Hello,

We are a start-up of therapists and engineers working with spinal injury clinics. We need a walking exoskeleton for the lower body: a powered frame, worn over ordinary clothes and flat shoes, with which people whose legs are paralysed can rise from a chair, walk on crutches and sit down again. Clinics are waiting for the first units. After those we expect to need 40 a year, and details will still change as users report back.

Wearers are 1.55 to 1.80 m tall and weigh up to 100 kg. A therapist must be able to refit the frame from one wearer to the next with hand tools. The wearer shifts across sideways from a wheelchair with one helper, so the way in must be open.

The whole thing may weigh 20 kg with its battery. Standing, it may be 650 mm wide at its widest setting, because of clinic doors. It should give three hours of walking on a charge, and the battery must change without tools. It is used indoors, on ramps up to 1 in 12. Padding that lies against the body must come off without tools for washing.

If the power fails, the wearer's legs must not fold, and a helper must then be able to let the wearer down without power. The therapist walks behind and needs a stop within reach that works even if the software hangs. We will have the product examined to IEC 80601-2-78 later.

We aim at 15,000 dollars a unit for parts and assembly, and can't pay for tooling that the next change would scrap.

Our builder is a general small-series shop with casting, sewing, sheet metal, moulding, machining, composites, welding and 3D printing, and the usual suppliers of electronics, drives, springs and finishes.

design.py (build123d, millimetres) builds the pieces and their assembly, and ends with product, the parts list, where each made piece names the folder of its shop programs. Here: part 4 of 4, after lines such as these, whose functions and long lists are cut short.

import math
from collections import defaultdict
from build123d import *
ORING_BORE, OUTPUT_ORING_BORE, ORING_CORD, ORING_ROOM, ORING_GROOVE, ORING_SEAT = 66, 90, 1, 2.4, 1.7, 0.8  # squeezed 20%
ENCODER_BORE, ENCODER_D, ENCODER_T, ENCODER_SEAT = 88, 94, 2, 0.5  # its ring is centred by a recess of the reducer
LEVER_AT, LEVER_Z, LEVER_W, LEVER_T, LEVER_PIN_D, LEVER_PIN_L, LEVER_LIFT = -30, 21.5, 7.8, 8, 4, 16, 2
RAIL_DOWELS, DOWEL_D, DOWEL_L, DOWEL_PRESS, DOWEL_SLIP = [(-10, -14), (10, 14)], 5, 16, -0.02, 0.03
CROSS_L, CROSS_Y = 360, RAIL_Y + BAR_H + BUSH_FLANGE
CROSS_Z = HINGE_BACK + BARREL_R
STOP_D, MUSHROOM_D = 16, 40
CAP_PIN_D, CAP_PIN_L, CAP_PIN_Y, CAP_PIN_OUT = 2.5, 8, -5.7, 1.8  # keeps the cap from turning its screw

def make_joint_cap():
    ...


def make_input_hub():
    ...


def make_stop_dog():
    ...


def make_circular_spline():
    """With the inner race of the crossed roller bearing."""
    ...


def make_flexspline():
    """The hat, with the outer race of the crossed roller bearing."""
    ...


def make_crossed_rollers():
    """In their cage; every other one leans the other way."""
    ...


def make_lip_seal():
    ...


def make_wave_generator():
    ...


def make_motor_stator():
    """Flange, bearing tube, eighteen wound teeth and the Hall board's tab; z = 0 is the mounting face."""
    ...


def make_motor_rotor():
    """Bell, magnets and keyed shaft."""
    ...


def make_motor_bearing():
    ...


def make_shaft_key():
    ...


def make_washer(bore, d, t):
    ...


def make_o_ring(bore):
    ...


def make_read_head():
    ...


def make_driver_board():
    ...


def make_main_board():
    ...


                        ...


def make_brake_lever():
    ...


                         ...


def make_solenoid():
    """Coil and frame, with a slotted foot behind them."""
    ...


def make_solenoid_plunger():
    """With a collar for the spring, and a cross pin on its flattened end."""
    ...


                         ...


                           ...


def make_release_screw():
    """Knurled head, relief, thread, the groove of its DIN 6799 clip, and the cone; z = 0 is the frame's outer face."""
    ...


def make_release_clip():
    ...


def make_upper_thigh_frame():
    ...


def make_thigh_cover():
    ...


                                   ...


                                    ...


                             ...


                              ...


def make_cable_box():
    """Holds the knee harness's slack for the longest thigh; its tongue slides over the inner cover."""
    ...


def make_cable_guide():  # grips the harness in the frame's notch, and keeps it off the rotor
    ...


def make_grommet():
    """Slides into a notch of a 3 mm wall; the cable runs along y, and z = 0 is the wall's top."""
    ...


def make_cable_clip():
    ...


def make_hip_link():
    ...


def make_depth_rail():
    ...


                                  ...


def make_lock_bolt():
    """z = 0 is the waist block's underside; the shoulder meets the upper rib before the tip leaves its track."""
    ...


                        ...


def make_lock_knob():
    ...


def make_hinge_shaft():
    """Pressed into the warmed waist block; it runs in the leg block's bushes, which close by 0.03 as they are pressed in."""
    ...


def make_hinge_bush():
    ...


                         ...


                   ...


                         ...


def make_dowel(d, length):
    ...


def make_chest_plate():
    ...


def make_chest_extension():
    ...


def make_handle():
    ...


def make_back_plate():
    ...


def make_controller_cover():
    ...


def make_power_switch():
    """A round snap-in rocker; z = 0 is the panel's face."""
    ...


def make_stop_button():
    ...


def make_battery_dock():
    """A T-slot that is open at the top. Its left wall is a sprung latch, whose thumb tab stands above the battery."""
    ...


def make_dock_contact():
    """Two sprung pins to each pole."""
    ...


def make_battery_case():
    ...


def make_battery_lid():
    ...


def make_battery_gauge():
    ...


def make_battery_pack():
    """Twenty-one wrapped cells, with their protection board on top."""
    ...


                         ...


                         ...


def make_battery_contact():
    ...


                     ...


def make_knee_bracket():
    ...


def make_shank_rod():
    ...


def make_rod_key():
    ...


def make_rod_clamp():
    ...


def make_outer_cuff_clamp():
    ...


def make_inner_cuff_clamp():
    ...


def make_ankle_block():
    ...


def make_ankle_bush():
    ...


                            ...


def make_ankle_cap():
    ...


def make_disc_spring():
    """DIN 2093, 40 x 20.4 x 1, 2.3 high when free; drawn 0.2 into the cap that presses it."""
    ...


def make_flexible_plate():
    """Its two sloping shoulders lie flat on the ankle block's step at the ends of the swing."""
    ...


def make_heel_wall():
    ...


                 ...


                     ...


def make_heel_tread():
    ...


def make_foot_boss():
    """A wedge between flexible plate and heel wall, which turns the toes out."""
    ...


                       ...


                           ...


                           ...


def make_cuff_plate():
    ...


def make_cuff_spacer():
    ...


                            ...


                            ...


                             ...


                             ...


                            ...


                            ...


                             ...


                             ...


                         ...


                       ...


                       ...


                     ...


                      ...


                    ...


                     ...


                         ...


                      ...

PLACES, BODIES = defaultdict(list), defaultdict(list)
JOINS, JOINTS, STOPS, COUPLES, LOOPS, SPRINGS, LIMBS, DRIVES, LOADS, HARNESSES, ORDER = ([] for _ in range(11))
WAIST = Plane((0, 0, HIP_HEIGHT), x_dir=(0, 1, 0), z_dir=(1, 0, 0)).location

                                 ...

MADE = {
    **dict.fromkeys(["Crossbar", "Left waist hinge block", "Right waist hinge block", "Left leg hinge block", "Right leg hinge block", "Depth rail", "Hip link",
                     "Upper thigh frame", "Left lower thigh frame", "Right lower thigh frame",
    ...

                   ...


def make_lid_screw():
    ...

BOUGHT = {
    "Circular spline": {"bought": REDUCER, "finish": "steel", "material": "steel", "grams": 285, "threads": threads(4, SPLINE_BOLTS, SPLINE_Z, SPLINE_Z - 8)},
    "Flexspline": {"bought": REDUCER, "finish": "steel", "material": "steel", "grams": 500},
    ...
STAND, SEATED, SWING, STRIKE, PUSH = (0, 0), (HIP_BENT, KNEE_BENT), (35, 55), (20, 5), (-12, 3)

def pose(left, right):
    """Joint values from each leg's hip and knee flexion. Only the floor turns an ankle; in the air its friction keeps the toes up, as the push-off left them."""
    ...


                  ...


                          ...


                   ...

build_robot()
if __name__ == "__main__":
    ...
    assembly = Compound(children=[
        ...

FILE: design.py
        *copies("Right leg hinge block", make_right_leg_hinge_block()),  # Right leg hinge block
        *copies("Depth rail", make_depth_rail()),  # Depth rail
        *copies("Hip link", make_hip_link()),  # Hip link
        *copies("Upper thigh frame", make_upper_thigh_frame()),  # Upper thigh frame
        *copies("Left lower thigh frame", make_left_lower_thigh_frame()),  # Left lower thigh frame
        *copies("Right lower thigh frame", make_right_lower_thigh_frame()),  # Right lower thigh frame
        *copies("Knee bracket", make_knee_bracket()),  # Knee bracket
        *copies("Shank rod", make_shank_rod()),  # Shank rod
        *copies("Rod clamp", make_rod_clamp()),  # Rod clamp
        *copies("Ankle block", make_ankle_block()),  # Ankle block
        *copies("Back plate", make_back_plate()),  # Back plate
        *copies("Chest extension", make_chest_extension()),  # Chest extension
        *copies("Cuff spacer", make_cuff_spacer()),  # Cuff spacer
        *copies("Inner cuff clamp", make_inner_cuff_clamp()),  # Inner cuff clamp
        *copies("Outer cuff clamp", make_outer_cuff_clamp()),  # Outer cuff clamp
        *copies("Hinge washer", make_hinge_washer()),  # Hinge washer
        *copies("Ankle cap", make_ankle_cap()),  # Ankle cap
        *copies("Keeper", make_keeper()),  # Keeper
        *copies("Waist keeper", make_waist_keeper()),  # Waist keeper
        *copies("Chest plate", make_chest_plate()),  # Chest plate
        *copies("Thigh cuff arm", make_thigh_cuff_arm()),  # Thigh cuff arm
        *copies("Shank cuff arm", make_shank_cuff_arm()),  # Shank cuff arm
        *copies("Cuff plate", make_cuff_plate()),  # Cuff plate
        *copies("Thigh cover", make_thigh_cover()),  # Thigh cover
        *copies("Left inner cover", make_left_inner_cover()),  # Left inner cover
        *copies("Right inner cover", make_right_inner_cover()),  # Right inner cover
        *copies("Joint cap", make_joint_cap()),  # Joint cap
        *copies("Foot boss", make_foot_boss()),  # Foot boss
        *copies("Sole", make_sole()),  # Sole
        *copies("Heel wall", make_heel_wall()),  # Heel wall
        *copies("Cable box", make_cable_box()),  # Cable box
        *copies("Cable guide", make_cable_guide()),  # Cable guide
        *copies("Controller cover", make_controller_cover()),  # Controller cover
        *copies("Battery dock", make_battery_dock()),  # Battery dock
        *copies("Battery case", make_battery_case()),  # Battery case
        *copies("Battery lid", make_battery_lid()),  # Battery lid
        *copies("Thigh cuff band", make_thigh_cuff_band()),  # Thigh cuff band
        *copies("Shank cuff band", make_shank_cuff_band()),  # Shank cuff band
        *copies("Foot strap", make_foot_strap()),  # Foot strap
        *copies("Chest belt", make_chest_belt()),  # Chest belt
        *copies("Lap belt", make_lap_belt()),  # Lap belt
        *copies("Belt flap", make_belt_flap()),  # Belt flap
        *copies("Chest tongue", make_chest_tongue()),  # Chest tongue
        *copies("Lap tongue", make_lap_tongue()),  # Lap tongue
        *copies("Thigh cuff strap", make_thigh_cuff_strap()),  # Thigh cuff strap
        *copies("Shank cuff strap", make_shank_cuff_strap()),  # Shank cuff strap
        *copies("Thigh cuff flap", make_thigh_cuff_flap()),  # Thigh cuff flap
        *copies("Shank cuff flap", make_shank_cuff_flap()),  # Shank cuff flap
        *copies("Thigh cuff liner", make_thigh_cuff_liner()),  # Thigh cuff liner
        *copies("Shank cuff liner", make_shank_cuff_liner()),  # Shank cuff liner
        *copies("Chest pad", make_chest_pad()),  # Chest pad
        *copies("Lap pad", make_lap_pad()),  # Lap pad
        *copies("Side pad", make_side_pad()),  # Side pad
        *copies("Pad fastener", make_pad_fastener()),  # Pad fastener
        *copies("Pack cushion", make_pack_cushion()),  # Pack cushion
        *copies("Pack end pad", make_pack_end_pad()),  # Pack end pad
        *copies("Sole pad", make_sole_pad()),  # Sole pad
        *copies("Heel tread", make_heel_tread()),  # Heel tread
        *copies("Hinge shaft", make_hinge_shaft()),  # Hinge shaft
        *copies("Ankle bush", make_ankle_bush()),  # Ankle bush
        *copies("Input hub", make_input_hub()),  # Input hub
        *copies("Handle", make_handle()),  # Handle
        *copies("Rod key", make_rod_key()),  # Rod key
        *copies("Flexible plate", make_flexible_plate()),  # Flexible plate
        *copies("Stop dog", make_stop_dog()),  # Stop dog
        *copies("Hinge bush", make_hinge_bush()),  # Hinge bush
        *copies("Friction washer", make_friction_washer()),  # Friction washer
        *copies("Driver board", make_driver_board()),  # Driver board
        *copies("Main board", make_main_board()),  # Main board
        *copies("Thermal pad", make_thermal_pad()),  # Thermal pad
        *copies("Back pad", make_back_pad()),  # Back pad
        *copies("Lock bolt", make_lock_bolt()),  # Lock bolt
        *copies("Lock spring", make_lock_spring()),  # Lock spring
        *copies("Brake lever", make_brake_lever()),  # Brake lever
        *copies("Brake lining", make_brake_lining()),  # Brake lining
        *copies("Brake spring", make_brake_spring()),  # Brake spring
        *copies("Release screw", make_release_screw()),  # Release screw
        *copies("Release spring", make_release_spring()),  # Release spring
        *copies("Release clip", make_release_clip()),  # Release clip
        *copies("Circular spline", make_circular_spline()),  # Circular spline
        *copies("Flexspline", make_flexspline()),  # Flexspline
        *copies("Crossed rollers", make_crossed_rollers()),  # Crossed rollers
        *copies("Lip seal", make_lip_seal()),  # Lip seal
        *copies("Wave generator", make_wave_generator()),  # Wave generator
        *copies("Motor stator", make_motor_stator()),  # Motor stator
        *copies("Motor rotor", make_motor_rotor()),  # Motor rotor
        *copies("Motor bearing", make_motor_bearing()),  # Motor bearing
        *copies("Encoder ring", make_washer(ENCODER_BORE, ENCODER_D, ENCODER_T)),  # Encoder ring
        *copies("Encoder read head", make_read_head()),  # Encoder read head
        *copies("Shaft key", make_shaft_key()),  # Shaft key
        *copies("Shaft washer", make_washer(4.3, 12, 1)),  # Shaft washer
        *copies("O-ring", make_o_ring(ORING_BORE)),  # O-ring
        *copies("Output O-ring", make_o_ring(OUTPUT_ORING_BORE)),  # Output O-ring
        *copies("Solenoid", make_solenoid()),  # Solenoid
        *copies("Solenoid plunger", make_solenoid_plunger()),  # Solenoid plunger
        *copies("Lever pin", make_dowel(LEVER_PIN_D, LEVER_PIN_L)),  # Lever pin
        *copies("Rail dowel", make_dowel(DOWEL_D, DOWEL_L)),  # Rail dowel
        *copies("Cap pin", make_dowel(CAP_PIN_D, CAP_PIN_L)),  # Cap pin
        *copies("Lock knob", make_lock_knob()),  # Lock knob
        *copies("Disc spring", make_disc_spring()),  # Disc spring
        *copies("Grommet", make_grommet()),  # Grommet
        *copies("Cable clip", make_cable_clip()),  # Cable clip
        *copies("Power switch", make_power_switch()),  # Power switch
        *copies("Stop button", make_stop_button()),  # Stop button
        *copies("Stop button nut", make_washer(STOP_D, STOP_D + 4, 4)),  # Stop button nut
        *copies("Dock contact", make_dock_contact()),  # Dock contact
        *copies("Battery contact", make_battery_contact()),  # Battery contact
        *copies("Battery pack", make_battery_pack()),  # Battery pack
        *copies("Battery gauge", make_battery_gauge()),  # Battery gauge
        *copies("Lid screw", make_lid_screw()),  # Lid screw
        *screws("Cap screw M3x6 with thread lock"),  # Cap screw M3x6 with thread lock
        *screws("Cap screw M3x8 with thread lock"),  # Cap screw M3x8 with thread lock
        *screws("Cap screw M3x12 with thread lock"),  # Cap screw M3x12 with thread lock
        *screws("Cap screw M4x10 with thread lock"),  # Cap screw M4x10 with thread lock
        *screws("Cap screw M4x16 with thread lock"),  # Cap screw M4x16 with thread lock
        *screws("Cap screw M4x25 with thread lock"),  # Cap screw M4x25 with thread lock
        *screws("Cap screw M4x28 with thread lock"),  # Cap screw M4x28 with thread lock
        *screws("Cap screw M5x14 with thread lock"),  # Cap screw M5x14 with thread lock
        *screws("Cap screw M5x16 with thread lock"),  # Cap screw M5x16 with thread lock
        *screws("Cap screw M6x20 with thread lock"),  # Cap screw M6x20 with thread lock
        *screws("Countersunk screw M4x10 with thread lock"),  # Countersunk screw M4x10 with thread lock
        *screws("Countersunk screw M4x12 with thread lock"),  # Countersunk screw M4x12 with thread lock
        *screws("Countersunk screw M4x16 with thread lock"),  # Countersunk screw M4x16 with thread lock
        *screws("Countersunk screw M5x12 with thread lock"),  # Countersunk screw M5x12 with thread lock
        *screws("Countersunk screw M5x16 with thread lock"),  # Countersunk screw M5x16 with thread lock
        *screws("Countersunk screw M5x20 with thread lock"),  # Countersunk screw M5x20 with thread lock
        *screws("Countersunk screw M6x16 with thread lock"),  # Countersunk screw M6x16 with thread lock
        *screws("Cover screw M3x8"),  # Cover screw M3x8
        *screws("Cover screw M3x12"),  # Cover screw M3x12
        *screws("Button screw M5x12 with thread lock"),  # Button screw M5x12 with thread lock
    ])

    product = {
        "name": "Lower-body walking exoskeleton",
        "yearly": 40,
        "pieces": {**{name: {"folder": folder(name), "material": material, "finish": finish} for name, (material, finish) in MADE.items()}, **BOUGHT},
        "bodies": BODIES, "joins": JOINS, "joints": JOINTS, "stops": STOPS, "couples": COUPLES, "loops": LOOPS, "springs": SPRINGS, "limbs": LIMBS,
        "drives": DRIVES, "harnesses": HARNESSES, "order": ORDER,
        "balances": True,
        "tools": [{"on": "Crossbar-1", "at": point(WAIST, 0, CROSS_Y - 20, CROSS_Z), "payload_kg": 100}],
        "carries": [{"on": ["Sole-1", "Sole-2"], "newtons": 1000}],
        "spec": {"grams": 20000, "volts": 25.2, "watts": 90, "run_hours": 3, "loads": LOADS},
        "show": [brakes(LEVER_LIFT), *[{"move": pose(*legs), "seconds": seconds} for *legs, seconds in (
            (STAND, STAND, 1.6), (SWING, STAND, 0.6), (STRIKE, PUSH, 0.5), (STAND, SWING, 0.6), (PUSH, STRIKE, 0.5), (SWING, STAND, 0.6), (STAND, STAND, 0.5), (SEATED, SEATED, 1.6))], brakes(0)],
    }
